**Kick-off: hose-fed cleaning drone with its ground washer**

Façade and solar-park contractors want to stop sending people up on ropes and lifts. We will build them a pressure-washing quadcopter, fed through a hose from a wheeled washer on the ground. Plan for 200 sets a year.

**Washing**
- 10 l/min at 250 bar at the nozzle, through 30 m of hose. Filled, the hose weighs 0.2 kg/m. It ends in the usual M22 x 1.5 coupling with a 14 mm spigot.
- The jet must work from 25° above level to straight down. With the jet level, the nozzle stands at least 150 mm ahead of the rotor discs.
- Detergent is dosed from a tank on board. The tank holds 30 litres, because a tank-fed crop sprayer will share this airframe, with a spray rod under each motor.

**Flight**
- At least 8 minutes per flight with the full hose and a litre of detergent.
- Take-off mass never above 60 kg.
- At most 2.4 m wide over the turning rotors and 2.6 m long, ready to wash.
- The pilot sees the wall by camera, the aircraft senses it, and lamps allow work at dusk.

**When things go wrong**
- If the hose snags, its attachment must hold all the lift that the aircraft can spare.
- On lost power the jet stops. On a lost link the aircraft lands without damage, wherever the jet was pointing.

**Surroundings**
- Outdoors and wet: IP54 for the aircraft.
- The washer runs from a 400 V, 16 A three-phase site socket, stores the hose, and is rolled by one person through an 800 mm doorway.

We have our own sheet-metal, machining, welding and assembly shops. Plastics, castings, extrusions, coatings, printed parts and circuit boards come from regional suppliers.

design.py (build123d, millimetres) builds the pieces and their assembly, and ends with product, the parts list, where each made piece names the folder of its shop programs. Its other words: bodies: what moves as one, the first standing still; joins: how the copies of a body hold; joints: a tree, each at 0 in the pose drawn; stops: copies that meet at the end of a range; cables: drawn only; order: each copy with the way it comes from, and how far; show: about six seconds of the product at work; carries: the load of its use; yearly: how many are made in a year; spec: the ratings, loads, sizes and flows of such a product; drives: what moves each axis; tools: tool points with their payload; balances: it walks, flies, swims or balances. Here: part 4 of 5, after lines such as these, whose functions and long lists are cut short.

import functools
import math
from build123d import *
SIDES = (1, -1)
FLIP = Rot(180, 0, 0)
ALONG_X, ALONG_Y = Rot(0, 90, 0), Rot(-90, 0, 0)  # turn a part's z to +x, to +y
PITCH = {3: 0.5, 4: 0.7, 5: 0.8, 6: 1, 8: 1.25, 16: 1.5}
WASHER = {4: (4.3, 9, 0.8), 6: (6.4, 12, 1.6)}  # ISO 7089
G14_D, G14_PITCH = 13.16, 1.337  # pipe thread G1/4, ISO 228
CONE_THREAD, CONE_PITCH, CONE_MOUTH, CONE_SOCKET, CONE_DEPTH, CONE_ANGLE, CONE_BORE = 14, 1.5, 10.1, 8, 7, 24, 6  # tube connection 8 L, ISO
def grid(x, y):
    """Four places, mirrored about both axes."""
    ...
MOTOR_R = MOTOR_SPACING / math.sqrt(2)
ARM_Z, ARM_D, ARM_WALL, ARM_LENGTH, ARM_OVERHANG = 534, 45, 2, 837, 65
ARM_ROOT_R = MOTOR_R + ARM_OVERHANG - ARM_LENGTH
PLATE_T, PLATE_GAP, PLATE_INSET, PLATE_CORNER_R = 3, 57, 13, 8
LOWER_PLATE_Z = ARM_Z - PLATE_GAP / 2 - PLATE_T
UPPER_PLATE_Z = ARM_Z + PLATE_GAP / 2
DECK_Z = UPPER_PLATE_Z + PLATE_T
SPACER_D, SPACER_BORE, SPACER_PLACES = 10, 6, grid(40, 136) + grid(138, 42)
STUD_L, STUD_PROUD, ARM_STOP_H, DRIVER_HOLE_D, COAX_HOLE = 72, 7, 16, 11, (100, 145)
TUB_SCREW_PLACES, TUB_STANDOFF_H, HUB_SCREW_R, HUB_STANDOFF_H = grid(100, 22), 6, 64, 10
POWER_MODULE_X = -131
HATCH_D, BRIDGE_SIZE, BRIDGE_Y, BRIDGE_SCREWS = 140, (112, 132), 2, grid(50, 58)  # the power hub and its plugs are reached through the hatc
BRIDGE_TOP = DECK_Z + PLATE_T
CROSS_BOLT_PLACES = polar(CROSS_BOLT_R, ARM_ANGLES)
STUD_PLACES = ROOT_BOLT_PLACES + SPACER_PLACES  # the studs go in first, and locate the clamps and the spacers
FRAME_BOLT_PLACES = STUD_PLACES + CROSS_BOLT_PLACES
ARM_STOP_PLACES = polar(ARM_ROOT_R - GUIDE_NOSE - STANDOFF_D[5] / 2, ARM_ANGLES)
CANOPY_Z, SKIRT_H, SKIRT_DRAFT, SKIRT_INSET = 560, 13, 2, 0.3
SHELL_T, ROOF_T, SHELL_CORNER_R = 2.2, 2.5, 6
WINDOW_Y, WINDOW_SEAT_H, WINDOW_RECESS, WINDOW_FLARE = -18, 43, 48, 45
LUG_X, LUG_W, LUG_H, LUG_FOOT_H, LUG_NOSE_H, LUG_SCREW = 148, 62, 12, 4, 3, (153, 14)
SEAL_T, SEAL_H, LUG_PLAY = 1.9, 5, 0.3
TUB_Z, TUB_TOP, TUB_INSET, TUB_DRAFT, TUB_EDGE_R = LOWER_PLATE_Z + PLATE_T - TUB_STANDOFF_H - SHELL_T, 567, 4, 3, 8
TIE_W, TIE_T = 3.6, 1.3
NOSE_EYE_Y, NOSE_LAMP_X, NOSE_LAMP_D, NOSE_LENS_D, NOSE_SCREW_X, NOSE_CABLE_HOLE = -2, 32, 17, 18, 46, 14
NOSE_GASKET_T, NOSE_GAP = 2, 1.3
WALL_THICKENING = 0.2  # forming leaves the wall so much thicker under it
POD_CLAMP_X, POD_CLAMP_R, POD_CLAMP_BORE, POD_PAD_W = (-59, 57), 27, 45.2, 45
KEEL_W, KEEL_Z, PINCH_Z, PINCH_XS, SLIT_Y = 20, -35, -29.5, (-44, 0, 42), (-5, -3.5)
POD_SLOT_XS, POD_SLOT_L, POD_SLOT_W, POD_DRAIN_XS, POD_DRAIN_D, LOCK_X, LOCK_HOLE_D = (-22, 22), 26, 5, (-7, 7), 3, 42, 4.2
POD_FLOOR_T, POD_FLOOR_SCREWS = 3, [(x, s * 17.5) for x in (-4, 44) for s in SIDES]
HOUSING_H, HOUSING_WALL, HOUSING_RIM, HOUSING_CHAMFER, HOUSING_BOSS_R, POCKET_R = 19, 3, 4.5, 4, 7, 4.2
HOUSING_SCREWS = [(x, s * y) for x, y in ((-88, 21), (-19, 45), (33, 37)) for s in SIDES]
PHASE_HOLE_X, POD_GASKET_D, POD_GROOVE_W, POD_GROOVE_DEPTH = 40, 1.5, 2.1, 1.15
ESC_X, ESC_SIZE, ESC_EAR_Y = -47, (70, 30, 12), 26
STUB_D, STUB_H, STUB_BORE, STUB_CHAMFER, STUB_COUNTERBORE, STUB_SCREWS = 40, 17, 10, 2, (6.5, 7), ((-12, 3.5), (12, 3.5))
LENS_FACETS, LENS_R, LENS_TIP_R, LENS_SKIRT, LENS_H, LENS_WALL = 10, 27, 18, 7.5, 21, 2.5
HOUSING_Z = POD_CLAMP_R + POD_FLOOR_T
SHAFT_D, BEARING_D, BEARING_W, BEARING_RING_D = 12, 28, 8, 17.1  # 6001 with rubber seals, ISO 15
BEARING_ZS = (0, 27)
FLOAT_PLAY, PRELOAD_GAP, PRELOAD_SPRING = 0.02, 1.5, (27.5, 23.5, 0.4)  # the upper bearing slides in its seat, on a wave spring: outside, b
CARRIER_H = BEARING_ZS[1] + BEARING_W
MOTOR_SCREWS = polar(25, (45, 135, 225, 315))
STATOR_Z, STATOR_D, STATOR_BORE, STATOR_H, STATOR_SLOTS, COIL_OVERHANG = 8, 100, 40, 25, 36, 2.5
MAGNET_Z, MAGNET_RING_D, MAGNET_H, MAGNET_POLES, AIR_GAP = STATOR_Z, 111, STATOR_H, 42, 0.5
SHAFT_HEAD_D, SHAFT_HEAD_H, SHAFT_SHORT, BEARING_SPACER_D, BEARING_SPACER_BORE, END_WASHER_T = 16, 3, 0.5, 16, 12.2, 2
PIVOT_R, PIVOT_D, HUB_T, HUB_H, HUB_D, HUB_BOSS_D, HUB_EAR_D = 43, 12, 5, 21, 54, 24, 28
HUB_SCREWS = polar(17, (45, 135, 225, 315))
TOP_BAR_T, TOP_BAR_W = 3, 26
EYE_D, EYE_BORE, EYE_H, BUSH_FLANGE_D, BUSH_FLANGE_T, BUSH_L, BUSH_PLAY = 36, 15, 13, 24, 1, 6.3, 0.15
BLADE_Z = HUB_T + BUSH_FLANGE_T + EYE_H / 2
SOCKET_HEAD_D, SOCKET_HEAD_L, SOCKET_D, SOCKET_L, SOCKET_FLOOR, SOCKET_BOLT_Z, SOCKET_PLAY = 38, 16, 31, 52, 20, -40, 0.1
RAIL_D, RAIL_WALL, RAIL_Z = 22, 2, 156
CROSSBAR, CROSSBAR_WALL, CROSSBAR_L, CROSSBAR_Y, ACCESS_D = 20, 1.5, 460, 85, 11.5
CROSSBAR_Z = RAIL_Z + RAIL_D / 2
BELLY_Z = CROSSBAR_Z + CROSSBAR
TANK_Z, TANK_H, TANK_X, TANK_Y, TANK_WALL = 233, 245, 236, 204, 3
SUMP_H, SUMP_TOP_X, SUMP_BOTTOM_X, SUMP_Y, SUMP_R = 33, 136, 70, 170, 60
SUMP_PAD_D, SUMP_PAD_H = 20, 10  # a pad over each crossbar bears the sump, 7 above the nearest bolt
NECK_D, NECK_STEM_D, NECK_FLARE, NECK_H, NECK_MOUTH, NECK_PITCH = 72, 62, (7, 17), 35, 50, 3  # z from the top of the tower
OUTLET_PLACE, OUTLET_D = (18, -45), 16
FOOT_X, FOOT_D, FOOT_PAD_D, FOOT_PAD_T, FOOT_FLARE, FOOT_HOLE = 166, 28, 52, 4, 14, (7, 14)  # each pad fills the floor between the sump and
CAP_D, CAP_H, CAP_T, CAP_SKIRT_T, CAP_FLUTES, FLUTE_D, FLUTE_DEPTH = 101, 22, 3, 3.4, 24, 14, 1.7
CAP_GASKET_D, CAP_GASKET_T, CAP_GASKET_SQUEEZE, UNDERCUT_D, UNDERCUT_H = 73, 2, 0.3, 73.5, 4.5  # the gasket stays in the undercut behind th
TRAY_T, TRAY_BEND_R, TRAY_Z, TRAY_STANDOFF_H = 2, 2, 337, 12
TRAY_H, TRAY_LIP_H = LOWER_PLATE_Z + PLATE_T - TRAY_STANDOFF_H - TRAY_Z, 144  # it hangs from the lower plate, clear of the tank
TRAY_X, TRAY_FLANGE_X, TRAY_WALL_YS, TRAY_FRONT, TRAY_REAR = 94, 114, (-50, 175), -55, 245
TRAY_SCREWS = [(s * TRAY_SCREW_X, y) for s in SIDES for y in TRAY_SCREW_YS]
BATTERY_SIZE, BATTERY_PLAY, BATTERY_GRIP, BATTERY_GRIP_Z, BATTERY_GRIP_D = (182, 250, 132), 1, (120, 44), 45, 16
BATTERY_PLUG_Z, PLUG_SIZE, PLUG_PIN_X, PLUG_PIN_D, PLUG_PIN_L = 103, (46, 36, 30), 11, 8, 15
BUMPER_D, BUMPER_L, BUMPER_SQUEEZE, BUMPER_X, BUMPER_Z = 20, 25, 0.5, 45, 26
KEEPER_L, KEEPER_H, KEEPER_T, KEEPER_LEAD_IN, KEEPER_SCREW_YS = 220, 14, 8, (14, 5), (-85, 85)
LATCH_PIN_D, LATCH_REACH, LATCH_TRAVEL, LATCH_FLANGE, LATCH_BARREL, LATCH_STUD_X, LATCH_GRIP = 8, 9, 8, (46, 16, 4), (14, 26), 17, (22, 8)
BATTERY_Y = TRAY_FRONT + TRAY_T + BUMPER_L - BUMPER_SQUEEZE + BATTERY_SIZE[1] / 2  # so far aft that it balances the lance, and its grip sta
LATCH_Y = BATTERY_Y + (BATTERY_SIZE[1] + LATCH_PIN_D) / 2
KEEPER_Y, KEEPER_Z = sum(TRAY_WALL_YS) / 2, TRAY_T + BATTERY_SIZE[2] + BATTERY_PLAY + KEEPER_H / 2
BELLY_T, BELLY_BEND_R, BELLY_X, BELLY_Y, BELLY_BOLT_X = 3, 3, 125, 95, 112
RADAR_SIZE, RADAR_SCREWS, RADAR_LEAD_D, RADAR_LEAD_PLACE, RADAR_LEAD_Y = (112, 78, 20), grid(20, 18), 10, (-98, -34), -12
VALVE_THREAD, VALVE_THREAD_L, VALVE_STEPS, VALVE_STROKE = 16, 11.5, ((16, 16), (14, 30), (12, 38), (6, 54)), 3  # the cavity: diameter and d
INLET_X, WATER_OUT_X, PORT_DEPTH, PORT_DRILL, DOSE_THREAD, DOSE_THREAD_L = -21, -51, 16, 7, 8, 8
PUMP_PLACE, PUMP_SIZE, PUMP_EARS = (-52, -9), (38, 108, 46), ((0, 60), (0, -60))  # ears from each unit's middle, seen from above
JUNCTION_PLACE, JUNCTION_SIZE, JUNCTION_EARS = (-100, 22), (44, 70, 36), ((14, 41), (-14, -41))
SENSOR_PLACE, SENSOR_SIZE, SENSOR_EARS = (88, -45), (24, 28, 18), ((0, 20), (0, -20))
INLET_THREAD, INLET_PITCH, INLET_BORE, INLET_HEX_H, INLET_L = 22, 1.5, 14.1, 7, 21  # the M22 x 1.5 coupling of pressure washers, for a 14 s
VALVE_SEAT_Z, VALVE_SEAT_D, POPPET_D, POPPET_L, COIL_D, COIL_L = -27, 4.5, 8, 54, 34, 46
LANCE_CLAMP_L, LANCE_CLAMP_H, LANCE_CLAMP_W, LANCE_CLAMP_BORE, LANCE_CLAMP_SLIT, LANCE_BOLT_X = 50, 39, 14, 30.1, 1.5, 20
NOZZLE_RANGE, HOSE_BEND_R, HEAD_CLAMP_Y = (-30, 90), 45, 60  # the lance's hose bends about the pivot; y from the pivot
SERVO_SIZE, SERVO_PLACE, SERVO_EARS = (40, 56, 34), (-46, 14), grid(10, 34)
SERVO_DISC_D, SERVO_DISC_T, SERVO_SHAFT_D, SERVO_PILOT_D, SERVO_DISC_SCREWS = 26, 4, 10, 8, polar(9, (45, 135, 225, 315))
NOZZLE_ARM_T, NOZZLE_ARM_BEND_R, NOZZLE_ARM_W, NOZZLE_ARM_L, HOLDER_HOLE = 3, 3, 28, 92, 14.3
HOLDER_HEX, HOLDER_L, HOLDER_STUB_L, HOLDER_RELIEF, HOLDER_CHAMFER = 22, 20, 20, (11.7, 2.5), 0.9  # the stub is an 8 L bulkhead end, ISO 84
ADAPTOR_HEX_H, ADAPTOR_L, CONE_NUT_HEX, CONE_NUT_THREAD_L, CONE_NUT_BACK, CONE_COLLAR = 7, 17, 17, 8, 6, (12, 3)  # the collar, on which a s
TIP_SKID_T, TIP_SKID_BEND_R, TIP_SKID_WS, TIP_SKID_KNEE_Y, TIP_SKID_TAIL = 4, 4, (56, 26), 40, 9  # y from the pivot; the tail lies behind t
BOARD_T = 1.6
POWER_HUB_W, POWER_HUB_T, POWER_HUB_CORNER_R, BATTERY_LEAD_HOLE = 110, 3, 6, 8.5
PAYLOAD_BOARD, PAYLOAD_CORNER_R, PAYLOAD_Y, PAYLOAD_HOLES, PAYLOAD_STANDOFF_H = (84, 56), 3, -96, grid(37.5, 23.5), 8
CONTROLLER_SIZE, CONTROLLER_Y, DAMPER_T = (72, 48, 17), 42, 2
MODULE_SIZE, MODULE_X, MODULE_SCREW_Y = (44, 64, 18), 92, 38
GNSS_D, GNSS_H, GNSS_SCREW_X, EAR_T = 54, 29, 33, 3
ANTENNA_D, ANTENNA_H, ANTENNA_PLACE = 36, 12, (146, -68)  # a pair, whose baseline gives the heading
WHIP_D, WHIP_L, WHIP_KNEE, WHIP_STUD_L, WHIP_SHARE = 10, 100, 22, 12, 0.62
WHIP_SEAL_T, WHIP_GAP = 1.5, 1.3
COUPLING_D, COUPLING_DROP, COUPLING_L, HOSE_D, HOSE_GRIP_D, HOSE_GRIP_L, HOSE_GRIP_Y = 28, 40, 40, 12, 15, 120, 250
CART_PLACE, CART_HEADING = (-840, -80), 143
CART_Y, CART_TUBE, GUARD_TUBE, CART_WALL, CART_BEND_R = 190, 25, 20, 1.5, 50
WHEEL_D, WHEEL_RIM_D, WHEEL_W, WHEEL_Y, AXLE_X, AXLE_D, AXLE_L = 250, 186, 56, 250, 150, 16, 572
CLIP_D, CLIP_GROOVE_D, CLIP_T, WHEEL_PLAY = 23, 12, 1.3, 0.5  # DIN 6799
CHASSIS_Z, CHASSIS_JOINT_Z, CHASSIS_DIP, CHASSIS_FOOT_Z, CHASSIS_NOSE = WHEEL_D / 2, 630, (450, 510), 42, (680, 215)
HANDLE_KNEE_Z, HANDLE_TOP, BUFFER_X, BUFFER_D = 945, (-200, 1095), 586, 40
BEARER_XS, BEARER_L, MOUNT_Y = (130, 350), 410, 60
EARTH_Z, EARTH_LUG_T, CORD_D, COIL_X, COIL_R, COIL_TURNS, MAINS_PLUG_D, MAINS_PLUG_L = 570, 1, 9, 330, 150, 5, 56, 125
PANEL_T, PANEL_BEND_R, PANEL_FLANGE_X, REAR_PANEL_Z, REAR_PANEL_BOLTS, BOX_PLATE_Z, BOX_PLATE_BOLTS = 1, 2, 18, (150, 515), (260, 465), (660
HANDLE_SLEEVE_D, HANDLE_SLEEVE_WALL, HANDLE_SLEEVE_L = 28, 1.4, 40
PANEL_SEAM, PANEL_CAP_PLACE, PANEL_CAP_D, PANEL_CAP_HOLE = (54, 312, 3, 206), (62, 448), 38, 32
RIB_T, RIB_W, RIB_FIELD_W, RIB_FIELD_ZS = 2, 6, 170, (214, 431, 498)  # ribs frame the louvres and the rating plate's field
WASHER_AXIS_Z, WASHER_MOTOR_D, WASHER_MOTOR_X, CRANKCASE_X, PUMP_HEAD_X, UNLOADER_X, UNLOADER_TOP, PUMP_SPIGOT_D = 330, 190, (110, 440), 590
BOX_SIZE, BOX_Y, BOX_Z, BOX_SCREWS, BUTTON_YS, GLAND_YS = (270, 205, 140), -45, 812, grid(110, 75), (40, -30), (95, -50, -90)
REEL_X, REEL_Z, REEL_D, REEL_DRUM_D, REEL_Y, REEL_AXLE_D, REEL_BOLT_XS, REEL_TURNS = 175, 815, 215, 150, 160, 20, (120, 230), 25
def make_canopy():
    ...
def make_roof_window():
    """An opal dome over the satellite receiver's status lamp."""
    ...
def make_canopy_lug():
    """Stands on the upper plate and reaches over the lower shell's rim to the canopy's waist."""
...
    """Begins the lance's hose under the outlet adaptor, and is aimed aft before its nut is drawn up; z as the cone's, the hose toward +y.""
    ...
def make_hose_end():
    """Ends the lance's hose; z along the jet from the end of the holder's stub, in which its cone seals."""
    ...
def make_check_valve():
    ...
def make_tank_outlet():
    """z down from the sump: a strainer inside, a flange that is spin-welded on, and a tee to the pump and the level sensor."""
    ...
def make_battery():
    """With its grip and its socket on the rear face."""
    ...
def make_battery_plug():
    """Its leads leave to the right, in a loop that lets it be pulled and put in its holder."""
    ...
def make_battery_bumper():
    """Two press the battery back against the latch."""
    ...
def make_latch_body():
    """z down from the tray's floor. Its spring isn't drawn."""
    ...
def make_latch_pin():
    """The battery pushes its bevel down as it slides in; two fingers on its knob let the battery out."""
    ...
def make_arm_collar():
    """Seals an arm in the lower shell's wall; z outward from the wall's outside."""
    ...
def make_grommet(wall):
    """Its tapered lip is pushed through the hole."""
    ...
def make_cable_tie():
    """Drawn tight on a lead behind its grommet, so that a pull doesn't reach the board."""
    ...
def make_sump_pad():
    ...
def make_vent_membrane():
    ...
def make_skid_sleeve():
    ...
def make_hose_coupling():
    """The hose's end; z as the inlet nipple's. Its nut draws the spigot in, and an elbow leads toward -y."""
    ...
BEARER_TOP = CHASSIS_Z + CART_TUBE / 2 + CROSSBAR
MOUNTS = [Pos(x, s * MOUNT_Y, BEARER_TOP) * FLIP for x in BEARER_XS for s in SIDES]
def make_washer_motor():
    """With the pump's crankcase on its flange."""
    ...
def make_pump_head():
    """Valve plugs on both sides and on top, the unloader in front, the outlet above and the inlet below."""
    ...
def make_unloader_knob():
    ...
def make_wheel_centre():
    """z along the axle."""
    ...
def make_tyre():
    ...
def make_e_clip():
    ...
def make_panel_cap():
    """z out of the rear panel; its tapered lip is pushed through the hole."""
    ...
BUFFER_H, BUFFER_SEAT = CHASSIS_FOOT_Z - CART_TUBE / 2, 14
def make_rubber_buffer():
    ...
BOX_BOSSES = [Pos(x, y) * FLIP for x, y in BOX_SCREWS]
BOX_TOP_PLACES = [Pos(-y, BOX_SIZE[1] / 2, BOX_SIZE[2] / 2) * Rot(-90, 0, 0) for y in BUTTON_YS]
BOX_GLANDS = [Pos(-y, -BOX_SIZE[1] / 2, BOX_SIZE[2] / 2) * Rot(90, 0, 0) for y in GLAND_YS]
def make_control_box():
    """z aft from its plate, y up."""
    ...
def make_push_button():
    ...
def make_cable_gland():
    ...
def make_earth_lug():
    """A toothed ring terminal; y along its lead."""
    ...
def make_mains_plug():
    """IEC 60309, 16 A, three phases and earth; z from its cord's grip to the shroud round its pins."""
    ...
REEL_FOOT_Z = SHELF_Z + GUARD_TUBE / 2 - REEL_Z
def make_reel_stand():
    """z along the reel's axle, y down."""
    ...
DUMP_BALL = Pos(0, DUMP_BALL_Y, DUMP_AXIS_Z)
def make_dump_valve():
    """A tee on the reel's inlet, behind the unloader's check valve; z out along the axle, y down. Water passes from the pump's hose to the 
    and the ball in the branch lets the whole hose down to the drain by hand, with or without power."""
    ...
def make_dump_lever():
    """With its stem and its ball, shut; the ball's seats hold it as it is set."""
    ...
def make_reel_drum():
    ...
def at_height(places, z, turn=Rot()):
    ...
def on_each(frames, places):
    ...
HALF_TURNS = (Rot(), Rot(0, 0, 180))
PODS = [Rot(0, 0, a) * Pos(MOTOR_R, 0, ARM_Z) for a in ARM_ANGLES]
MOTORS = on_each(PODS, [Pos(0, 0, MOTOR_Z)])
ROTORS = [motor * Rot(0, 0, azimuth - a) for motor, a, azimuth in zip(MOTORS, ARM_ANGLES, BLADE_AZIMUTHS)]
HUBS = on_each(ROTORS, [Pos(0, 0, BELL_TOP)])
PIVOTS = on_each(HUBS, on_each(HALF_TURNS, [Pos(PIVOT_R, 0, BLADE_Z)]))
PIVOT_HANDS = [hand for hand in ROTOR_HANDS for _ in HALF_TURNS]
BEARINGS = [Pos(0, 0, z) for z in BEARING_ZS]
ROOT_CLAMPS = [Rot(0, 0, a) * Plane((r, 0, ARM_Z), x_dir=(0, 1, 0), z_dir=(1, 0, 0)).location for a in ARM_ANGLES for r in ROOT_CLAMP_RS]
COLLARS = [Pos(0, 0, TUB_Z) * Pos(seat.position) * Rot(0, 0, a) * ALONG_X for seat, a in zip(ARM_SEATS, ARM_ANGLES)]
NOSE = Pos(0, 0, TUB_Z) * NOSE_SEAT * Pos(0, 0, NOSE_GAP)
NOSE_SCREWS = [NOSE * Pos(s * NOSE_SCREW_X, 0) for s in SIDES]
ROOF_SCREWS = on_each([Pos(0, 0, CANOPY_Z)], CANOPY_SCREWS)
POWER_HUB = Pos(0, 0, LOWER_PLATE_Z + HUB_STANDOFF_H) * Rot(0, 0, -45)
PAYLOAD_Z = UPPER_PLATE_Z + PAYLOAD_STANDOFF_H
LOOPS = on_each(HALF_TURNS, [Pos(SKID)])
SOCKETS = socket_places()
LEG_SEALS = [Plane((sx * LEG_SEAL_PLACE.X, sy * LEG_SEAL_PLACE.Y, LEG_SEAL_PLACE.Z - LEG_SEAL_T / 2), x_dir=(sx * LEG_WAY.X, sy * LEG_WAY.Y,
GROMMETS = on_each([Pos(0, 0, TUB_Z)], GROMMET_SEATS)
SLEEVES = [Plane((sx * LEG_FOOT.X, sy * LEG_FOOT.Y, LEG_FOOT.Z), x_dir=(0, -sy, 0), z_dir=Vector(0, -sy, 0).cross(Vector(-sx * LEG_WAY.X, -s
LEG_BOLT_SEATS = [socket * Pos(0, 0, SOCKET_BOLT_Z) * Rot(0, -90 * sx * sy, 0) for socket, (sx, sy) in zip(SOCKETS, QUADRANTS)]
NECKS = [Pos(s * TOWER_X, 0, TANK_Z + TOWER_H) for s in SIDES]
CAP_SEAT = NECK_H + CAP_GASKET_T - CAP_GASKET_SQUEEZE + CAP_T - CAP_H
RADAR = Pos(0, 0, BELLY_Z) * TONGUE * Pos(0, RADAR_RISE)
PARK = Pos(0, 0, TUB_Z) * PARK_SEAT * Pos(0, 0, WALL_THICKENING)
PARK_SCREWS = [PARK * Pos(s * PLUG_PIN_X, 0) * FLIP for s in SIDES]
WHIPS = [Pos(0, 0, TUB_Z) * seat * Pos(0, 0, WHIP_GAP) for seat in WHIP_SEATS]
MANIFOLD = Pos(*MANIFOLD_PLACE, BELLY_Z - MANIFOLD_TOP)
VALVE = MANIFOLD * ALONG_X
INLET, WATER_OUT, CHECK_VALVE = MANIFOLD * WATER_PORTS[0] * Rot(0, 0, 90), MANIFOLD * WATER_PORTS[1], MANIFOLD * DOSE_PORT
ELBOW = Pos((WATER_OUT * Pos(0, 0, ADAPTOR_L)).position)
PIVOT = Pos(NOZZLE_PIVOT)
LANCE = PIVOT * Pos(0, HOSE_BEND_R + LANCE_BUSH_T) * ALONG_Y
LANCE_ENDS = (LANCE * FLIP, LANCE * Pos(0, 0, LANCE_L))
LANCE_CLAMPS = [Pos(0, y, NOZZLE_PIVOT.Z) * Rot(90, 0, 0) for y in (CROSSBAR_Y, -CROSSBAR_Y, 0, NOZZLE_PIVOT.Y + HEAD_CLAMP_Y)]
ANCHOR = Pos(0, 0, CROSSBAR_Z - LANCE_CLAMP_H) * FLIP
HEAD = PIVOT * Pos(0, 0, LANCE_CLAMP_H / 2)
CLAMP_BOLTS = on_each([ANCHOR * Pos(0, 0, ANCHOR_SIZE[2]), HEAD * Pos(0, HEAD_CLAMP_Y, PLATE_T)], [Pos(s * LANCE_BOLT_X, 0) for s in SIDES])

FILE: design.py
CLAMP_NUTS = on_each([ANCHOR, HEAD * Pos(0, HEAD_CLAMP_Y, -TIP_SKID_T)], [Pos(s * LANCE_BOLT_X, 0, -LANCE_CLAMP_H) * FLIP for s in SIDES])
SERVO_DISC = PIVOT * Pos(NOZZLE_ARM_X, 0) * ALONG_X
NOZZLE = PIVOT * Pos(0, -NOZZLE_ARM_L) * Rot(90, 0, 0)
HOSE_END = NOZZLE * Pos(0, 0, -HOLDER_STUB_L)
HOSE_GRIP = Pos(0, HOSE_GRIP_Y, HOSE_GRIP_D / 2) * ALONG_Y
TRAY = Pos(0, 0, TRAY_Z)
KEEPERS = [TRAY * Pos(s * (TRAY_X - TRAY_T - KEEPER_T / 2) - KEEPER_T / 2, KEEPER_Y, KEEPER_Z) * Plane.YZ.location for s in SIDES]
KEEPER_SCREWS = [TRAY * Pos(s * TRAY_X, KEEPER_Y + y, KEEPER_Z) * Rot(0, s * 90, 0) for s in SIDES for y in KEEPER_SCREW_YS]
BUMPERS = [TRAY * Pos(s * BUMPER_X, TRAY_FRONT + TRAY_T, BUMPER_Z) * ALONG_Y for s in SIDES]
LATCH = TRAY * Pos(0, LATCH_Y) * FLIP
BATTERY = Pos(0, BATTERY_Y, TRAY_Z + TRAY_T)
BATTERY_PLUG = BATTERY * Pos(0, BATTERY_SIZE[1] / 2, BATTERY_PLUG_Z) * ALONG_Y
CART = Pos(*CART_PLACE) * Rot(0, 0, CART_HEADING)
WHEELS = on_each([CART], on_both_sides([(AXLE_X, WHEEL_D / 2)], WHEEL_Y))
CLIPS = on_each(WHEELS, [Pos(0, 0, y - WHEEL_Y - CLIP_T / 2) for y in CLIP_YS])
BUFFERS = on_each([CART], on_both_sides([(BUFFER_X, 0)], CART_Y, Rot()))
PANEL_BOLTS = on_each([CART], on_both_sides([(0, z) for z in REAR_PANEL_BOLTS + BOX_PLATE_BOLTS], PANEL_Y))
REEL_BOLTS = on_each([CART], on_both_sides([(x, REEL_Z + REEL_FOOT_Z + 2) for x in REEL_BOLT_XS], CART_Y, Rot()))
BOX = CART * Plane((PANEL_X, BOX_Y, BOX_Z), x_dir=(0, -1, 0), z_dir=(-1, 0, 0)).location
PANEL_CAP = CART * Plane((PANEL_X, *PANEL_CAP_PLACE), x_dir=(0, -1, 0), z_dir=(-1, 0, 0)).location
EARTH_BOLT = CART * EARTH_SEAT * Pos(0, 0, CART_TUBE / 2)
EARTH_LUG = EARTH_BOLT * Pos(0, 0, -CART_TUBE) * FLIP
MAINS_PLUG = CART * Pos(COIL_X + 40, 0, MAINS_PLUG_D / 2) * Rot(0, -90, 0)
REEL = CART * Pos(REEL_X, 0, REEL_Z) * ALONG_Y
DUMP = REEL * Pos(0, 0, -CART_Y) * Rot(0, 180, 0)


def copies(part, places):
    return [place * part for place in places]


if __name__ == "__main__":
    assembly = Compound(children=[
        # Centre frame
        Pos(0, 0, LOWER_PLATE_Z) * make_lower_plate(),  # Lower plate-1
        Pos(0, 0, UPPER_PLATE_Z) * make_upper_plate(),  # Upper plate-1
        *copies(make_grommet(PLATE_T), at_height(COAX_HOLES, DECK_Z)),  # Deck grommet
        *copies(make_root_clamp(), ROOT_CLAMPS + on_each(ROOT_CLAMPS, [Rot(0, 0, 180)])),  # Root clamp
        *copies(make_spacer(), at_height(SPACER_PLACES, LOWER_PLATE_Z + PLATE_T)),  # Spacer
        *copies(make_clinch_nut(5), at_height(FRAME_BOLT_PLACES, LOWER_PLATE_Z, FLIP)),  # Clinch nut
        *copies(make_threaded_rod(5, STUD_L), at_height(STUD_PLACES, DECK_Z + STUD_PROUD)),  # Frame stud
        *copies(make_lock_nut(5), at_height(STUD_PLACES, DECK_Z)),  # Frame nut
        *copies(make_cap_screw(5, 65), at_height(CROSS_BOLT_PLACES, DECK_Z)),  # Frame bolt
        *copies(make_standoff(5, ARM_STOP_H), at_height(ARM_STOP_PLACES, LOWER_PLATE_Z)),  # Arm stop
        *copies(make_arm(), PODS),  # Arm
        *copies(make_lead_guide(), on_each(PODS, [Pos(ARM_ROOT_R - MOTOR_R, 0)])),  # Lead guide
        # Shells and nose
        Pos(0, 0, TUB_Z) * make_lower_shell(),  # Lower shell-1
        *copies(make_standoff(4, TUB_STANDOFF_H), at_height(TUB_SCREW_PLACES, LOWER_PLATE_Z + PLATE_T, FLIP)),  # Shell standoff
        *copies(make_washer(4), at_height(TUB_SCREW_PLACES, TUB_Z, FLIP)),  # Shell washer
        *copies(make_button_screw(4, 8), at_height(TUB_SCREW_PLACES, TUB_Z - WASHER[4][2], FLIP)),  # Shell screw
        *copies(make_arm_collar(), COLLARS),  # Arm collar
        *copies(make_grommet(SHELL_T), GROMMETS),  # Grommet
        *copies(make_cable_tie(), on_each(GROMMETS, [Pos(0, 0, -SHELL_T - 2.5 - TIE_W)])),  # Cable tie
        PARK * make_plug_holder(),  # Plug holder-1
        *copies(make_insert(3, 6), PARK_SCREWS),  # Holder insert
        *copies(make_button_screw(3, 8), on_each(PARK_SCREWS, [Pos(0, 0, SHELL_T + WALL_THICKENING)])),  # Holder screw
        *copies(make_leg_seal(), LEG_SEALS),  # Leg seal
        NOSE * Pos(0, 0, -(NOSE_GAP + NOSE_GASKET_T) / 2) * make_nose_gasket(),  # Nose gasket-1
        NOSE * make_nose_housing(),  # Nose housing-1
        NOSE * Pos(0, NOSE_EYE_Y) * make_camera(),  # Camera-1
        *copies(make_head_lamp(), [NOSE * Pos(s * NOSE_LAMP_X, NOSE_EYE_Y) for s in SIDES]),  # Head lamp
        *copies(make_button_screw(3, 8), on_each(NOSE_SCREWS, [Pos(0, 0, -NOSE_GAP - SHELL_T) * FLIP])),  # Nose screw
        Pos(0, 0, TUB_TOP - SEAL_H - 0.5) * make_canopy_seal(),  # Canopy seal-1
        Pos(0, 0, CANOPY_Z) * make_canopy(),  # Canopy-1
        Pos(0, WINDOW_Y, CANOPY_Z + WINDOW_SEAT_H) * make_roof_window(),  # Roof window-1
        *copies(make_canopy_lug(), on_each([Pos(0, 0, DECK_Z)], HALF_TURNS)),  # Canopy lug
        *copies(make_button_screw(3, 8), at_height(LUG_SCREWS, DECK_Z + LUG_FOOT_H)),  # Lug screw
        *copies(make_insert(3, 6), on_each(ROOF_SCREWS, [Pos(0, 0, -SHELL_T - LUG_PLAY)])),  # Lug insert
        *copies(make_button_screw(3, 8), ROOF_SCREWS),  # Canopy screw
        # Electronics
        POWER_HUB * make_power_hub(),  # Power hub-1
        *copies(make_standoff(4, HUB_STANDOFF_H), at_height(POWER_HUB_SCREWS, LOWER_PLATE_Z)),  # Power hub standoff
        *copies(make_button_screw(4, 8), at_height(POWER_HUB_SCREWS, LOWER_PLATE_Z + HUB_STANDOFF_H + POWER_HUB_T)),  # Power hub screw
        Pos(0, PAYLOAD_Y, PAYLOAD_Z) * make_payload_board(),  # Payload board-1
        *copies(make_standoff(3, PAYLOAD_STANDOFF_H), at_height(PAYLOAD_SCREWS, UPPER_PLATE_Z)),  # Payload standoff
        *copies(make_button_screw(3, 8), at_height(PAYLOAD_SCREWS, PAYLOAD_Z + BOARD_T)),  # Payload screw
        Pos(0, 0, DECK_Z) * make_avionics_bridge(),  # Avionics bridge-1
        *copies(make_button_screw(3, 6), at_height(BRIDGE_SCREWS, BRIDGE_TOP)),  # Bridge screw
        Pos(0, CONTROLLER_Y, BRIDGE_TOP) * make_damping_pad(),  # Damping pad-1
        Pos(0, CONTROLLER_Y, BRIDGE_TOP + DAMPER_T) * make_flight_controller(),  # Flight controller-1
        Pos(-MODULE_X, 0, DECK_Z) * make_deck_module(),  # Radio-1
        Pos(MODULE_X, 0, DECK_Z) * make_deck_module(),  # Regulator-1
        Pos(POWER_MODULE_X, 0, DECK_Z) * make_power_module(),  # Power module-1
        Pos(0, WINDOW_Y, BRIDGE_TOP) * make_satellite_receiver(),  # Satellite receiver-1
        *copies(make_satellite_antenna(), [Pos(s * ANTENNA_PLACE[0], ANTENNA_PLACE[1], DECK_Z) for s in SIDES]),  # Satellite antenna
        *copies(make_radio_antenna(), WHIPS),  # Radio antenna
        *copies(make_antenna_seal(), on_each(WHIPS, [Pos(0, 0, -(WHIP_GAP + WHIP_SEAL_T) / 2)])),  # Antenna seal
        *copies(make_lock_nut(6), on_each(WHIPS, [Pos(0, 0, -WHIP_GAP - SHELL_T) * FLIP])),  # Antenna nut
        *copies(make_button_screw(3, 6), at_height(MODULE_SCREWS, DECK_Z + EAR_T) + at_height(GNSS_SCREWS, BRIDGE_TOP + EAR_T)),  # Module screw
        # Motor pods
        *copies(make_pod_clamp(), PODS),  # Pod clamp
        *copies(make_cap_screw(4, 20), on_each(PODS, [Pos(x, -KEEL_W / 2, PINCH_Z) * Rot(90, 0, 0) for x in PINCH_XS])),  # Pinch screw
        *copies(make_threaded_rod(4, 8), on_each(PODS, [Pos(LOCK_X, s * POD_CLAMP_R, 0) * Rot(-s * 90, 0, 0) for s in SIDES])),  # Lock screw
        *copies(make_pod_floor(), on_each(PODS, [Pos(0, 0, POD_CLAMP_R)])),  # Pod floor
        *copies(make_button_screw(4, 10), on_each(PODS, at_height(POD_FLOOR_SCREWS, HOUSING_Z))),  # Floor screw
        *copies(make_motor_controller(), on_each(PODS, [Pos(ESC_X, 0, HOUSING_Z)])),  # Motor controller
        *copies(make_button_screw(3, 6), on_each(PODS, [Pos(ESC_X, s * ESC_EAR_Y, HOUSING_Z + EAR_T) for s in SIDES])),  # Controller screw

        *copies(make_pod_gasket(), on_each(PODS, [Pos(0, 0, HOUSING_Z + POD_GROOVE_DEPTH / 2)])),  # Pod gasket
        *copies(make_controller_housing(), on_each(PODS, [Pos(0, 0, HOUSING_Z)])),  # Controller housing
        *copies(make_button_screw(3, 10), on_each(PODS, at_height(HOUSING_SCREWS, POD_CLAMP_R, FLIP))),  # Housing screw
        *copies(make_grommet(HOUSING_WALL), on_each(MOTORS, [Pos(PHASE_HOLE_X, 0)])),  # Phase grommet
        *copies(make_nozzle_stub(), on_each(PODS, [Pos(0, 0, KEEL_Z)])),  # Nozzle stub
        *copies(make_cap_screw(3, 16), on_each(PODS, at_height(STUB_SCREWS, KEEL_Z - STUB_H + STUB_COUNTERBORE[1], FLIP))),  # Stub screw
        *copies(make_navigation_lamp(), on_each(PODS, [Pos(ARM_OVERHANG, 0, 0) * ALONG_X])),  # Navigation lamp
        *copies(make_lamp_lens(), on_each(PODS, [Pos(ARM_OVERHANG - LENS_SKIRT, 0, 0) * ALONG_X])),  # Lamp lens
        # Motors
        *copies(make_stator_carrier(), MOTORS),  # Stator carrier
        *copies(make_button_screw(4, 10), on_each(MOTORS, at_height(MOTOR_SCREWS, -HOUSING_WALL, FLIP))),  # Motor screw, thread lock
        *copies(make_stator(), on_each(MOTORS, [Pos(0, 0, STATOR_Z)])),  # Stator
        *copies(make_preload_spring(), on_each(MOTORS, [Pos(0, 0, BEARING_ZS[1] - PRELOAD_GAP)])),  # Preload spring
        *copies(make_bearing_outer_ring(), on_each(MOTORS, BEARINGS)),  # Bearing outer ring
        *copies(make_bearing_inner_ring(), on_each(ROTORS, BEARINGS)),  # Bearing inner ring
        *copies(make_bearing_spacer(), on_each(ROTORS, [Pos(0, 0, BEARING_W)])),  # Bearing spacer
        *copies(make_thrust_ring(), on_each(ROTORS, [Pos(0, 0, CARRIER_H)])),  # Thrust ring
        *copies(make_magnet_ring(), on_each(ROTORS, [Pos(0, 0, MAGNET_Z)])),  # Magnet ring
        *copies(make_bell(), ROTORS),  # Bell
        *copies(make_motor_shaft(), ROTORS),  # Motor shaft
        *copies(make_end_washer(), on_each(ROTORS, [Pos(0, 0, -END_WASHER_T)])),  # End washer
        *copies(make_button_screw(5, 12), on_each(ROTORS, [Pos(0, 0, -END_WASHER_T) * FLIP])),  # End screw, thread lock
        # Propellers
        *copies(make_propeller_hub(), HUBS),  # Propeller hub
        *copies(make_cap_screw(4, 12), on_each(HUBS, at_height(HUB_SCREWS, HUB_T))),  # Hub screw, thread lock
        *copies(make_blade_ccw(), [pivot for pivot, hand in zip(PIVOTS, PIVOT_HANDS) if hand > 0]),  # Blade CCW
        *copies(make_blade_cw(), [pivot for pivot, hand in zip(PIVOTS, PIVOT_HANDS) if hand < 0]),  # Blade CW
        *copies(make_blade_bush(), on_each(PIVOTS, [Pos(0, 0, EYE_H / 2), Pos(0, 0, -EYE_H / 2) * FLIP])),  # Blade bush
        *copies(make_fold_spring(), on_each(PIVOTS, [Pos(0, 0, FOLD_SPRING_Z - BLADE_Z)])),  # Fold spring
        *copies(make_top_bar(), on_each(HUBS, [Pos(0, 0, HUB_H)])),  # Top bar
        *copies(make_washer(6), on_each(PIVOTS, [Pos(0, 0, HUB_H + TOP_BAR_T - BLADE_Z)])),  # Pivot washer
        *copies(make_button_screw(6, 12), on_each(PIVOTS, [Pos(0, 0, HUB_H + TOP_BAR_T + WASHER[6][2] - BLADE_Z)])),  # Pivot screw, thread lock
        # Landing gear
        *copies(make_landing_loop(), LOOPS),  # Landing loop
        *copies(make_rail(), on_each(HALF_TURNS, [Pos(RAIL_END.X, 0, RAIL_Z)])),  # Rail
        *copies(make_skid_sleeve(), SLEEVES),  # Skid sleeve
        *copies(make_leg_socket(), SOCKETS),  # Leg socket
        *copies(make_button_screw(5, 10), at_height(SOCKET_SCREW_PLACES, LOWER_PLATE_Z + PLATE_T)),  # Socket screw
        *copies(make_button_screw(5, 40), on_each(LEG_BOLT_SEATS, [Pos(0, 0, SOCKET_D / 2)])),  # Leg bolt
        *copies(make_lock_nut(5), on_each(LEG_BOLT_SEATS, [Pos(0, 0, -SOCKET_D / 2) * FLIP])),  # Leg nut
        *copies(make_crossbar(), [Pos(0, s * CROSSBAR_Y, CROSSBAR_Z + CROSSBAR / 2) for s in SIDES]),  # Crossbar
        *copies(make_button_screw(5, 35), at_height(grid(RAIL_END.X, CROSSBAR_Y), RAIL_Z - RAIL_D / 2, FLIP)),  # Rail bolt
        *copies(make_lock_nut(5), at_height(grid(RAIL_END.X, CROSSBAR_Y), CROSSBAR_Z + CROSSBAR_WALL)),  # Rail nut
        # Tank and battery
        Pos(0, 0, TANK_Z) * make_tank(),  # Tank-1
        *copies(make_tank_foot(), at_height(grid(FOOT_X, CROSSBAR_Y), BELLY_Z)),  # Tank foot
        *copies(make_insert(6, 12), at_height(grid(FOOT_X, CROSSBAR_Y), BELLY_Z, FLIP)),  # Foot insert
        *copies(make_button_screw(6, 12), at_height(grid(FOOT_X, CROSSBAR_Y), BELLY_Z - CROSSBAR_WALL, FLIP)),  # Foot screw
        Pos(*OUTLET_PLACE, TANK_Z - SUMP_H) * FLIP * make_tank_outlet(),  # Tank outlet-1
        *copies(make_filler_neck(), NECKS),  # Filler neck
        *copies(make_filler_cap(), on_each(NECKS, [Pos(0, 0, CAP_SEAT)])),  # Filler cap
        *copies(make_vent_membrane(), on_each(NECKS, [Pos(0, 0, CAP_SEAT + CAP_H - CAP_T)])),  # Vent membrane
        *copies(make_cap_gasket(), on_each(NECKS, [Pos(0, 0, NECK_H - CAP_GASKET_SQUEEZE)])),  # Cap gasket
        *copies(make_standoff(5, TRAY_STANDOFF_H), at_height(TRAY_SCREWS, LOWER_PLATE_Z + PLATE_T, FLIP)),  # Tray standoff
        TRAY * make_battery_tray(),  # Battery tray-1
        *copies(make_button_screw(5, 10), at_height(TRAY_SCREWS, TRAY_Z + TRAY_H - TRAY_T, FLIP)),  # Tray screw
        *copies(make_battery_keeper(), KEEPERS),  # Battery keeper
        *copies(make_button_screw(4, 16), KEEPER_SCREWS),  # Keeper screw
        *copies(make_lock_nut(4), on_each(KEEPER_SCREWS, [Pos(0, 0, -TRAY_T - KEEPER_T) * FLIP])),  # Keeper nut
        *copies(make_battery_bumper(), BUMPERS),  # Battery bumper
        *copies(make_button_screw(5, 10), on_each(BUMPERS, [Pos(0, 0, -TRAY_T) * FLIP])),  # Bumper screw
        *copies(make_clinch_stud(4, 12), at_height(LATCH_STUDS, TRAY_Z + TRAY_T, FLIP)),  # Latch stud
        LATCH * make_latch_body(),  # Latch body-1
        LATCH * make_latch_pin(),  # Latch pin-1
        *copies(make_lock_nut(4), at_height(LATCH_STUDS, TRAY_Z - LATCH_FLANGE[2], FLIP)),  # Latch nut
        BATTERY * make_battery(),  # Battery-1
        BATTERY_PLUG * make_battery_plug(),  # Battery plug-1
        # Belly plate and spray head
        Pos(0, 0, BELLY_Z) * make_belly_plate(),  # Belly plate-1
        *copies(make_button_screw(5, 8), at_height(BELLY_BOLTS, BELLY_Z - CROSSBAR_WALL, FLIP)),  # Belly bolt
        *copies(make_clinch_nut(5), at_height(BELLY_BOLTS + LANCE_BOLTS, BELLY_Z + BELLY_T)),  # Belly nut
        *copies(make_sump_pad(), [Pos(0, s * CROSSBAR_Y, BELLY_Z + BELLY_T) * FLIP for s in SIDES]),  # Sump pad
        *copies(make_button_screw(4, 10), at_height(MANIFOLD_SCREWS, BELLY_Z + BELLY_T)),  # Belly screw
        *copies(make_clinch_nut(4), at_height(UNIT_SCREWS, BELLY_Z + BELLY_T)),  # Unit nut
        *copies(make_button_screw(4, 8), at_height(UNIT_SCREWS, BELLY_Z - EAR_T, FLIP)),  # Unit screw
        RADAR * make_radar(),  # Radar-1
        *copies(make_button_screw(4, 10), on_each([RADAR], at_height(RADAR_SCREWS, -BELLY_T, FLIP))),  # Radar screw
        Pos(*PUMP_PLACE, BELLY_Z) * FLIP * make_dosing_pump(),  # Dosing pump-1
        Pos(*JUNCTION_PLACE, BELLY_Z) * FLIP * make_junction_box(),  # Junction box-1
        Pos(*SENSOR_PLACE, BELLY_Z) * FLIP * make_level_sensor(),  # Level sensor-1
        MANIFOLD * make_manifold(),  # Manifold-1
        INLET * make_inlet_nipple(),  # Inlet nipple-1
        VALVE * make_valve_body(),  # Valve body-1
        VALVE * Pos(0, 0, VALVE_SEAT_Z) * make_valve_poppet(),  # Valve poppet-1
        CHECK_VALVE * make_check_valve(),  # Check valve-1
        WATER_OUT * make_outlet_adaptor(),  # Outlet adaptor-1
        ELBOW * make_hose_elbow(),  # Hose elbow-1
        *copies(make_cone_nut(), (ELBOW, HOSE_END)),  # Cone nut
        INLET * make_hose_coupling(),  # Hose coupling-1
        HOSE_GRIP * make_hose_grip(),  # Hose grip-1
        # Lance
        LANCE * make_lance(),  # Lance-1
        *copies(make_lance_bush(), LANCE_ENDS),  # Lance bush
        *copies(make_lance_clamp(), LANCE_CLAMPS),  # Lance clamp
        *copies(make_cap_screw(5, 65), at_height(LANCE_BOLTS, CROSSBAR_Z - LANCE_CLAMP_H, FLIP)),  # Lance bolt
        ANCHOR * make_hose_anchor(),  # Hose anchor-1
        HEAD * make_head_plate(),  # Head plate-1
        HEAD * Pos(0, 0, -LANCE_CLAMP_H) * make_tip_skid(),  # Tip skid-1
        *copies(make_cap_screw(5, 55), CLAMP_BOLTS),  # Clamp bolt
        *copies(make_lock_nut(5), CLAMP_NUTS),  # Clamp nut
        HEAD * Pos(*SERVO_PLACE) * FLIP * make_servo_case(),  # Servo case-1
        *copies(make_clinch_nut(4), on_each([HEAD], at_height(SERVO_SCREWS, PLATE_T))),  # Servo nut
        *copies(make_button_screw(4, 8), on_each([HEAD], at_height(SERVO_SCREWS, -EAR_T, FLIP))),  # Servo screw
        SERVO_DISC * make_servo_output(),  # Servo output-1
        PIVOT * make_nozzle_arm(),  # Nozzle arm-1
        *copies(make_button_screw(3, 6), on_each([SERVO_DISC], at_height(SERVO_DISC_SCREWS, NOZZLE_ARM_T))),  # Disc screw, thread lock
        NOZZLE * make_nozzle_holder(),  # Nozzle holder-1
        NOZZLE * Pos(0, 0, -NOZZLE_ARM_T) * FLIP * make_holder_nut(),  # Holder nut-1
        HOSE_END * make_hose_end(),  # Hose end-1
        NOZZLE * Pos(0, 0, HOLDER_L) * Rot(0, 0, 90) * make_fan_nozzle(),  # Fan nozzle-1
        # Ground washer
        CART * make_chassis_tube(),  # Chassis tube-1
        CART * make_cart_handle(),  # Cart handle-1
        *copies(make_handle_sleeve(), on_each([CART], on_both_sides([(0, CHASSIS_JOINT_Z - HANDLE_SLEEVE_L / 2)], CART_Y, Rot()))),  # Handle sleeve
        CART * make_pump_guard(),  # Pump guard-1
        *copies(make_motor_bearer(), [CART * Pos(x, 0, BEARER_TOP - CROSSBAR / 2) * Rot(0, 0, 90) for x in BEARER_XS]),  # Motor bearer
        CART * Pos(AXLE_X, 0, WHEEL_D / 2) * ALONG_Y * make_wheel_axle(),  # Wheel axle-1
        *copies(make_wheel_centre(), WHEELS),  # Wheel centre
        *copies(make_tyre(), WHEELS),  # Tyre
        *copies(make_e_clip(), CLIPS),  # Wheel clip
        *copies(make_rubber_buffer(), BUFFERS),  # Rubber buffer
        *copies(make_button_screw(6, 50), on_each(BUFFERS, [Pos(0, 0, BUFFER_SEAT) * FLIP])),  # Buffer bolt
        *copies(make_lock_nut(6), on_each(BUFFERS, [Pos(0, 0, BUFFER_H + CART_TUBE)])),  # Buffer nut
        CART * make_washer_motor(),  # Washer motor-1
        CART * make_pump_head(),  # Pump head-1
        CART * Pos(UNLOADER_X, 0, UNLOADER_TOP) * make_unloader_knob(),  # Unloader knob-1
        *copies(make_button_screw(6, 12), on_each([CART], on_each(MOUNTS, [Pos(0, 0, CROSSBAR_WALL)]))),  # Mount screw, thread lock
        CART * make_hood_left(),  # Hood left-1
        CART * make_hood_right(),  # Hood right-1
        *copies(make_washer(6), on_each([CART], HOOD_SEATS)),  # Hood washer
        *copies(make_button_screw(6, 12), on_each([CART], on_each(HOOD_SEATS, [Pos(0, 0, WASHER[6][2])]))),  # Hood screw
        CART * make_rear_panel(),  # Rear panel-1
        CART * Plane.YZ.offset(PANEL_X - RIB_T).location * make_panel_ribs(),  # Panel ribs-1
        PANEL_CAP * make_panel_cap(),  # Panel cap-1
        CART * make_box_plate(),  # Box plate-1
        *copies(make_button_screw(6, 35), PANEL_BOLTS),  # Panel bolt
        *copies(make_lock_nut(6), on_each(PANEL_BOLTS, [Pos(0, 0, -PANEL_T - CART_TUBE) * FLIP])),  # Panel nut
        BOX * make_control_box(),  # Control box-1
        *copies(make_button_screw(6, 12), on_each([BOX], on_each(BOX_BOSSES, [Pos(0, 0, PANEL_T)]))),  # Box screw, thread lock
        BOX * BOX_TOP_PLACES[0] * make_push_button(),  # Stop button-1
        BOX * BOX_TOP_PLACES[1] * make_push_button(),  # Start button-1
        *copies(make_cable_gland(), on_each([BOX], BOX_GLANDS)),  # Cable gland
        EARTH_BOLT * make_button_screw(6, 35),  # Earth bolt-1
        EARTH_LUG * make_earth_lug(),  # Earth lug-1
        EARTH_LUG * Pos(0, 0, EARTH_LUG_T) * make_lock_nut(6),  # Earth nut-1
        MAINS_PLUG * make_mains_plug(),  # Mains plug-1
        REEL * make_reel_stand(),  # Reel stand-1
        REEL * make_reel_drum(),  # Reel drum-1
        DUMP * make_dump_valve(),  # Dump valve-1
        DUMP * DUMP_BALL * make_dump_lever(),  # Dump lever-1
        *copies(make_button_screw(6, 30), REEL_BOLTS),  # Reel bolt
        *copies(make_lock_nut(6), on_each(REEL_BOLTS, [Pos(0, 0, -2 - GUARD_TUBE) * FLIP])),  # Reel nut
    ])


# The product

RED, WHITE, BLACK, OLIVE, GREEN = "#c41e48", "#f2f2f2", "#141414", "#85852b", "#14584a"
SILVER, STEEL = "satin aluminium", "stainless steel"
RED_METAL, GREEN_METAL, BLACK_METAL = (f"{colour} anodised aluminium" for colour in (RED, GREEN, BLACK))
AL, AL_SHEET, STAINLESS = "aluminium 6061-T6", "aluminium 5052-H32", "stainless steel 304"
UP, DOWN, RIGHT, LEFT, AFT, FORWARD = [0, 0, 1], [0, 0, -1], [1, 0, 0], [-1, 0, 0], [0, 1, 0], [0, -1, 0]
FOUR = range(4)


def made(name, material, finish, **more):
    return {name: {"folder": name.lower().replace(" ", "_"), "material": material, "finish": finish, **more}}


def standard(size, *pieces):
    return {name: {"bought": size, **({"finish": STEEL} if size.startswith("ISO") else {})} for name in pieces}


def unit(name, what, finish, grams, **more):
    return {name: {"bought": what, "finish": finish, "grams": grams, **more}}


def names(name, count, lot=0):
    """The copies of a piece, or those of one lot of them: the screws of one pod."""
    return [f"{name}-{lot * count + k + 1}" for k in range(count)]


def point(place, x=0, y=0, z=0):
    return [round(v, 3) for v in (place * Pos(x, y, z)).position]


def way(place, x=0, y=0, z=1):
    return [round(v, 5) for v in ((place * Pos(x, y, z)).position - place.position).normalized()]


def joined(how, many, to):
    """Each of many to one piece, or to its own of several."""
    return [[a, b, how] for a, b in zip(many, [to] * len(many) if isinstance(to, str) else to)]


def put(what, side=None, travel=0):
    return {"put": [what] if isinstance(what, str) else what, **({"from": side, "travel": travel} if side else {})}


def group(name, *steps):
    return {"group": name, "steps": list(steps)}


MOTOR = "frameless brushless outrunner motor 10025, 100 Kv, 52 V, 82 A, 147 A for seconds, sensorless"
SERVO = "sealed geared servo 12 V 18 W, 6 N m, with magnetic encoder and output disc"
LANCE_HOSE = "DN5 hose, 400 bar, crimped with two 8 L sealing cones, straight and 90 degrees, and their swivel nuts M14 x 1.5"
SPRING_BOLT = "spring bolt 8 with a bevelled pin and a knob, 15 N"
SOLENOID = "solenoid cartridge valve, normally closed, 300 bar, 12 V 18 W"
pieces = {
    **made("Lower plate", AL, BLACK_METAL), **made("Upper plate", AL, BLACK_METAL), **made("Avionics bridge", AL, BLACK_METAL),
    **made("Root clamp", AL, BLACK_METAL), **made("Spacer", AL, SILVER), **made("Arm", AL, SILVER), **made("Lead guide", "PA12", "black plastic"),
    **made("Canopy", "ASA", f"{RED} plastic"), **made("Lower shell", "ASA", f"{RED} plastic"),
    **made("Roof window", "acrylic", f"{WHITE} plastic"), **made("Canopy lug", "PA12", "black plastic"), **made("Nose housing", AL, f"{WHITE} paint"),
    **made("Nose gasket", "foam", "black rubber"), **made("Leg seal", "foam", "black rubber"), **made("Plug holder", "PA12", "black plastic"),
    **made("Power hub", "FR4", "green plastic"), **made("Payload board", "FR4", "green plastic"),
    **made("Pod clamp", AL, RED_METAL), **made("Pod floor", AL, RED_METAL), **made("Controller housing", AL, RED_METAL), **made("Bell", AL, RED_METAL),
    **made("Nozzle stub", "acetal (POM)", f"{WHITE} plastic"), **made("Lamp lens", "PC", "#cdb866 plastic"),
    **made("Stator carrier", AL, BLACK_METAL), **made("Motor shaft", "stainless steel 303", STEEL),
    **made("Bearing spacer", "stainless steel 303", STEEL), **made("Thrust ring", STAINLESS, STEEL), **made("End washer", STAINLESS, STEEL),
    **made("Propeller hub", "aluminium 7075-T6", GREEN_METAL), **made("Top bar", AL, BLACK_METAL), **made("Blade bush", "acetal (POM)", "black plastic"),
    **made("Blade CCW", "PPS-GF40", f"{BLACK} plastic"), **made("Blade CW", "PPS-GF40", f"{BLACK} plastic"),
    **made("Landing loop", AL, SILVER), **made("Rail", AL, SILVER), **made("Leg socket", AL, SILVER), **made("Crossbar", "aluminium 6063-T6", BLACK_METAL),

    **made("Tank", "HDPE", f"{BLACK} plastic"), **made("Filler neck", "HDPE", f"{BLACK} plastic", threads=[male_thread(NECK_D, NECK_PITCH, NECK_H, NECK_FLARE[1])]),
    **made("Tank foot", "HDPE", f"{BLACK} plastic"), **made("Cap gasket", "rubber EPDM", "black rubber"),
    **made("Filler cap", "PP", f"{OLIVE} plastic", threads=[female_thread(NECK_D, NECK_PITCH, 0, CAP_H - CAP_T - UNDERCUT_H)]),
    **made("Battery tray", AL_SHEET, f"{WHITE} paint"), **made("Battery keeper", "acetal (POM)", "black plastic"), **made("Belly plate", AL_SHEET, BLACK_METAL),
    **made("Manifold", "brass C360", "brass"), **made("Lance", AL, SILVER), **made("Lance clamp", AL, SILVER), **made("Head plate", AL, SILVER), **made("Nozzle arm", AL_SHEET, SILVER),
    **made("Tip skid", AL_SHEET, SILVER), **made("Nozzle holder", "brass C360", "brass", threads=[male_thread(CONE_THREAD, CONE_PITCH, -HOLDER_STUB_L, -HOLDER_RELIEF[1])]),

    # Every screw in metal without a lock nut is set with medium thread lock, except those through ASA, which it cracks.
    # Those named for it turn with a drive, hold one or are shaken by the washer's pump, and take the strong grade, as do the frame's studs
    **standard(f"ROD M5x{STUD_L}", "Frame stud"), **standard("ISO4762 M5x65", "Frame bolt", "Lance bolt"), **standard("ISO4762 M5x55", "Clamp bolt"),
    **standard("ISO4762 M4x20", "Pinch screw"), **standard("ISO4762 M4x12", "Hub screw, thread lock"), **standard("ISO4762 M3x16", "Stub screw"),
    **standard("ISO7380 M3x6", "Module screw", "Bridge screw", "Controller screw", "Disc screw, thread lock"), **standard("ISO7380 M3x8", "Nose screw", "Holder screw", "Lug screw", "Canopy screw", "Payload screw"),
    **standard("ISO7380 M3x10", "Housing screw"), **standard("ISO7380 M4x8", "Shell screw", "Power hub screw", "Unit screw", "Servo screw"), **standard("ISO7380 M4x16", "Keeper screw"),
    **standard("ISO7380 M4x10", "Floor screw", "Motor screw, thread lock", "Belly screw", "Radar screw"), **standard("ISO7380 M5x10", "Socket screw", "Tray screw", "Bumper screw"), **standard("ISO7380 M5x8", "Belly bolt"),
    **standard("ISO7380 M5x12", "End screw, thread lock"), **standard("ISO7380 M5x40", "Leg bolt"), **standard("ISO7380 M5x35", "Rail bolt"),
    **standard("ISO7380 M6x12", "Pivot screw, thread lock", "Foot screw"), **standard("ISO4026 M4x8", "Lock screw"),
    **standard("ISO10511 M4", "Keeper nut", "Latch nut"), **standard("ISO7040 M5", "Frame nut", "Leg nut", "Rail nut", "Clamp nut"), **standard("ISO7040 M6", "Antenna nut"), **standard("ISO4035 M14x1.5", "Holder nut"),
    **standard("ISO7089 M4", "Shell washer"), **standard("ISO7089 M6", "Pivot washer"), **standard("CLINCH M5", "Clinch nut", "Belly nut"), **standard("CLINCH M4", "Unit nut", "Servo nut"),
    **standard("STUD M4x12", "Latch stud"), **standard(f"STANDOFF M5x{TRAY_STANDOFF_H}", "Tray standoff"), **standard(f"STANDOFF M5x{ARM_STOP_H}", "Arm stop"),
    **standard(f"STANDOFF M4x{TUB_STANDOFF_H}", "Shell standoff"), **standard(f"STANDOFF M4x{HUB_STANDOFF_H}", "Power hub standoff"), **standard(f"STANDOFF M3x{PAYLOAD_STANDOFF_H}", "Payload standoff"),
    **standard("INSERT M3x6", "Holder insert", "Lug insert"), **standard("INSERT M6x12", "Foot insert"), **standard(f"FOOT {SUMP_PAD_D}x{SUMP_PAD_H}", "Sump pad"),
    **standard("BEARING 6001", "Bearing inner ring", "Bearing outer ring"),  # ordered as 6001-2RS; balls and seals aren't drawn

    **unit("Stator", MOTOR, "copper", 890), **unit("Magnet ring", MOTOR, "zinc steel", 290),
    **unit("Pod gasket", "O-ring 140 x 1.5, EPDM 70 Shore A", "black rubber", 0.8, material="rubber EPDM"),
    **unit("Preload spring", "wave spring for a 28 bearing seat, 60 N at 1.5", STEEL, 0.5, material="stainless spring steel 301", flexible=True),
    **unit("Fold spring", "wave spring 22 x 13, 90 N at 1.0", STEEL, 0.6, material="stainless spring steel 301", flexible=True),
    **unit("Motor controller", "potted field-oriented motor controller (ESC) 52 V 100 A, 150 A for seconds", BLACK_METAL, 85),
    **unit("Navigation lamp", "potted LED navigation lamp 12 V 2 W", "white plastic", 15),
    **unit("Camera", "sealed 1080p camera 12 V 2 W", "#9a9ca0 plastic", 9), **unit("Head lamp", "sealed LED spot lamp 12 V 5 W", "#6c6e72 plastic", 9),
    **unit("Flight controller", "flight controller with inertial sensors and barometer, two isolated supply inputs and two CAN ports, 5 V 5 W", "dark grey paint", 90),
    **unit("Damping pad", "self-adhesive damping foam pad", "black rubber", 2, material="foam"),
    **unit("Radio", "control and video radio with two antenna sockets 12 V 8 W", "black plastic", 65),
    **unit("Radio antenna", "sealed bulkhead whip antenna 2.4 GHz with its coaxial lead", "black plastic", 12, threads=[male_thread(6, PITCH[6], -WHIP_STUD_L, 0)]),
    **unit("Antenna seal", "rubber washer 6 x 13 x 1.5", "black rubber", 0.2, material="rubber EPDM"),
    **unit("Regulator", "step-down regulator 52 V to 12 V 15 A, fused", SILVER, 110),
    **unit("Power module", "avionics power module 52 V to 5 V 3 A and 12 V 1.5 A, two converters, each with its own current limit", BLACK_METAL, 35),
    **unit("Satellite receiver", "RTK satellite receiver that takes its heading from two antennas, with status lamp 5 V 1 W", "white plastic", 45),
    **unit("Satellite antenna", "self-adhesive satellite patch antenna with its coaxial lead", "black plastic", 18),
    **unit("Radar", "sealed forward radar, beam 14 degrees high and 40 wide, 12 V 3 W", f"{BLACK} plastic", 150, threads=base_threads(RADAR_SCREWS)),
    **unit("Junction box", "sealed junction box with six keyed sockets", "black plastic", 70),
    **unit("Level sensor", "sealed level sensor, by pressure, 0 to 50 mbar, CAN, 12 V 0.3 W", "black plastic", 20),
    **unit("Dosing pump", "diaphragm dosing pump 12 V 24 W, 8 bar, with suppressor", "black plastic", 290),
    **unit("Servo case", SERVO, BLACK_METAL, 135), **unit("Servo output", SERVO, STEEL, 22, threads=[{**female_thread(3, PITCH[3], 0, 0), "from": [x, y, 0], "to": [x, y, -SERVO_DISC_T]} for x, y in SERVO_DISC_SCREWS]),
    **unit("Valve body", SOLENOID, STEEL, 210, material="stainless steel 316", threads=[male_thread(VALVE_THREAD, 1.5, -VALVE_THREAD_L, 0)]),
    **unit("Valve poppet", SOLENOID, STEEL, 17, material="stainless steel 420"),
    **unit("Inlet nipple", "hose nipple G1/4 with face seal to M22 x 1.5", STEEL, 60, material="stainless steel 316", threads=[male_thread(G14_D, G14_PITCH, -FITTING_L, 0), male_thread(INLET_THREAD, INLET_PITCH, INLET_L, INLET_HEX_H)]),
    **unit("Fan nozzle", "25 degree fan nozzle, orifice 1.0, G1/4 with face seal", STEEL, 32, material="stainless steel 316", threads=[male_thread(G14_D, G14_PITCH, -FITTING_L, 0)]),
    **unit("Outlet adaptor", "straight adaptor G1/4 with face seal to 8 L, 400 bar", STEEL, 28, material="stainless steel 316",
           threads=[male_thread(G14_D, G14_PITCH, -FITTING_L, 0), male_thread(CONE_THREAD, CONE_PITCH, ADAPTOR_L, ADAPTOR_HEX_H)]),
    **unit("Hose elbow", LANCE_HOSE, STEEL, 40, material="stainless steel 316"), **unit("Hose end", LANCE_HOSE, STEEL, 22, material="stainless steel 316"),
    **unit("Cone nut", LANCE_HOSE, STEEL, 13, material="stainless steel 316", threads=[female_thread(CONE_THREAD, CONE_PITCH, 0, CONE_NUT_THREAD_L)]),
    **unit("Hose anchor", "pad eye 5, holes 40 apart", STEEL, 20, material="stainless steel 316"), **unit("Hose grip", "wire mesh grip for a 12 hose, with its lanyard and snap hook", STEEL, 25, material="stainless steel 316"),
    **unit("Lance bush", "rubber edge bush 27 x 21", "black rubber", 4, material="rubber EPDM"),
    **unit("Check valve", "detergent check valve M8 x 1 with face seal and hose barb, 300 bar", STEEL, 15, material="stainless steel 316", threads=[male_thread(DOSE_THREAD, 1, -DOSE_THREAD_L, 0)]),
    **unit("Tank outlet", "spin-weld tee with strainer", "black plastic", 6, material="HDPE"),
    **unit("Battery", "lithium polymer battery 14S 52 V 28 Ah 20 C in a hard case with a handle, with protection board, thermistor, current sensor and 300 A fuse", "#2a2c30 plastic", 10500),
    **unit("Battery plug", "latching anti-spark two-pole main plug 250 A, 550 A for seconds", "#d9a21b plastic", 85),
    **unit("Battery bumper", "rubber buffer 20 x 25 with an M5 nut", "black rubber", 11, material="rubber EPDM", threads=[female_thread(5, PITCH[5], 0, 9)]),
    **unit("Latch body", SPRING_BOLT, STEEL, 30, material=STAINLESS), **unit("Latch pin", SPRING_BOLT, STEEL, 22, material=STAINLESS),
    **unit("Canopy seal", "EPDM foam tape 5 x 2", "black rubber", 3, material="foam"),
    **unit("Arm collar", "rubber sleeve grommet 45 x 48", "black rubber", 5, material="rubber EPDM"), **unit("Grommet", "rubber grommet 12 x 17", "black rubber", 1, material="rubber EPDM"),
    **unit("Phase grommet", "rubber grommet 12 x 17 for a 3 wall", "black rubber", 1, material="rubber EPDM"),  # filled with silicone round its three leads
    **unit("Deck grommet", "rubber grommet 12 x 17 for a 3 wall", "black rubber", 1, material="rubber EPDM"),
    **unit("Cable tie", "cable tie 3.6", "black plastic", 0.3, material="PA6", flexible=True),
    **unit("Vent membrane", "weld-on vent membrane 20, on a PP fleece", "white plastic", 0.1, material="PP"),
    **unit("Skid sleeve", "rubber clip-on tube guard 25 x 30", "#e4e4e4 plastic", 28, material="rubber EPDM"),
    **unit("Hose coupling", "M22 x 1.5 swivel elbow, crimped on the hose", "brass", 110, material="brass", threads=[female_thread(INLET_THREAD, INLET_PITCH, INLET_HEX_H + 3, INLET_L)]),
}

FRAME_PAINT, PANEL_PAINT, STEEL_TUBE = "#d4d5d6 paint", "#c4c5c6 paint", "mild steel S235"
PUMP_SET = "motor and three-plunger pump set with unloader, 400 V 5.5 kW, 280 bar at 10 l/min"
WHEEL, REEL_UNIT = "wheel 250 x 56, plain bore 16", "hose reel for 30 m with swivel joint and drag brake"
DUMP_VALVE = "dump tee with a hand ball valve DN4 and its throttle, swivel nut M22 x 1.5, 400 bar, crimped on the pump's hose"
washer_pieces = {
    **made("Chassis tube", STEEL_TUBE, FRAME_PAINT), **made("Cart handle", STEEL_TUBE, FRAME_PAINT), **made("Pump guard", STEEL_TUBE, FRAME_PAINT),
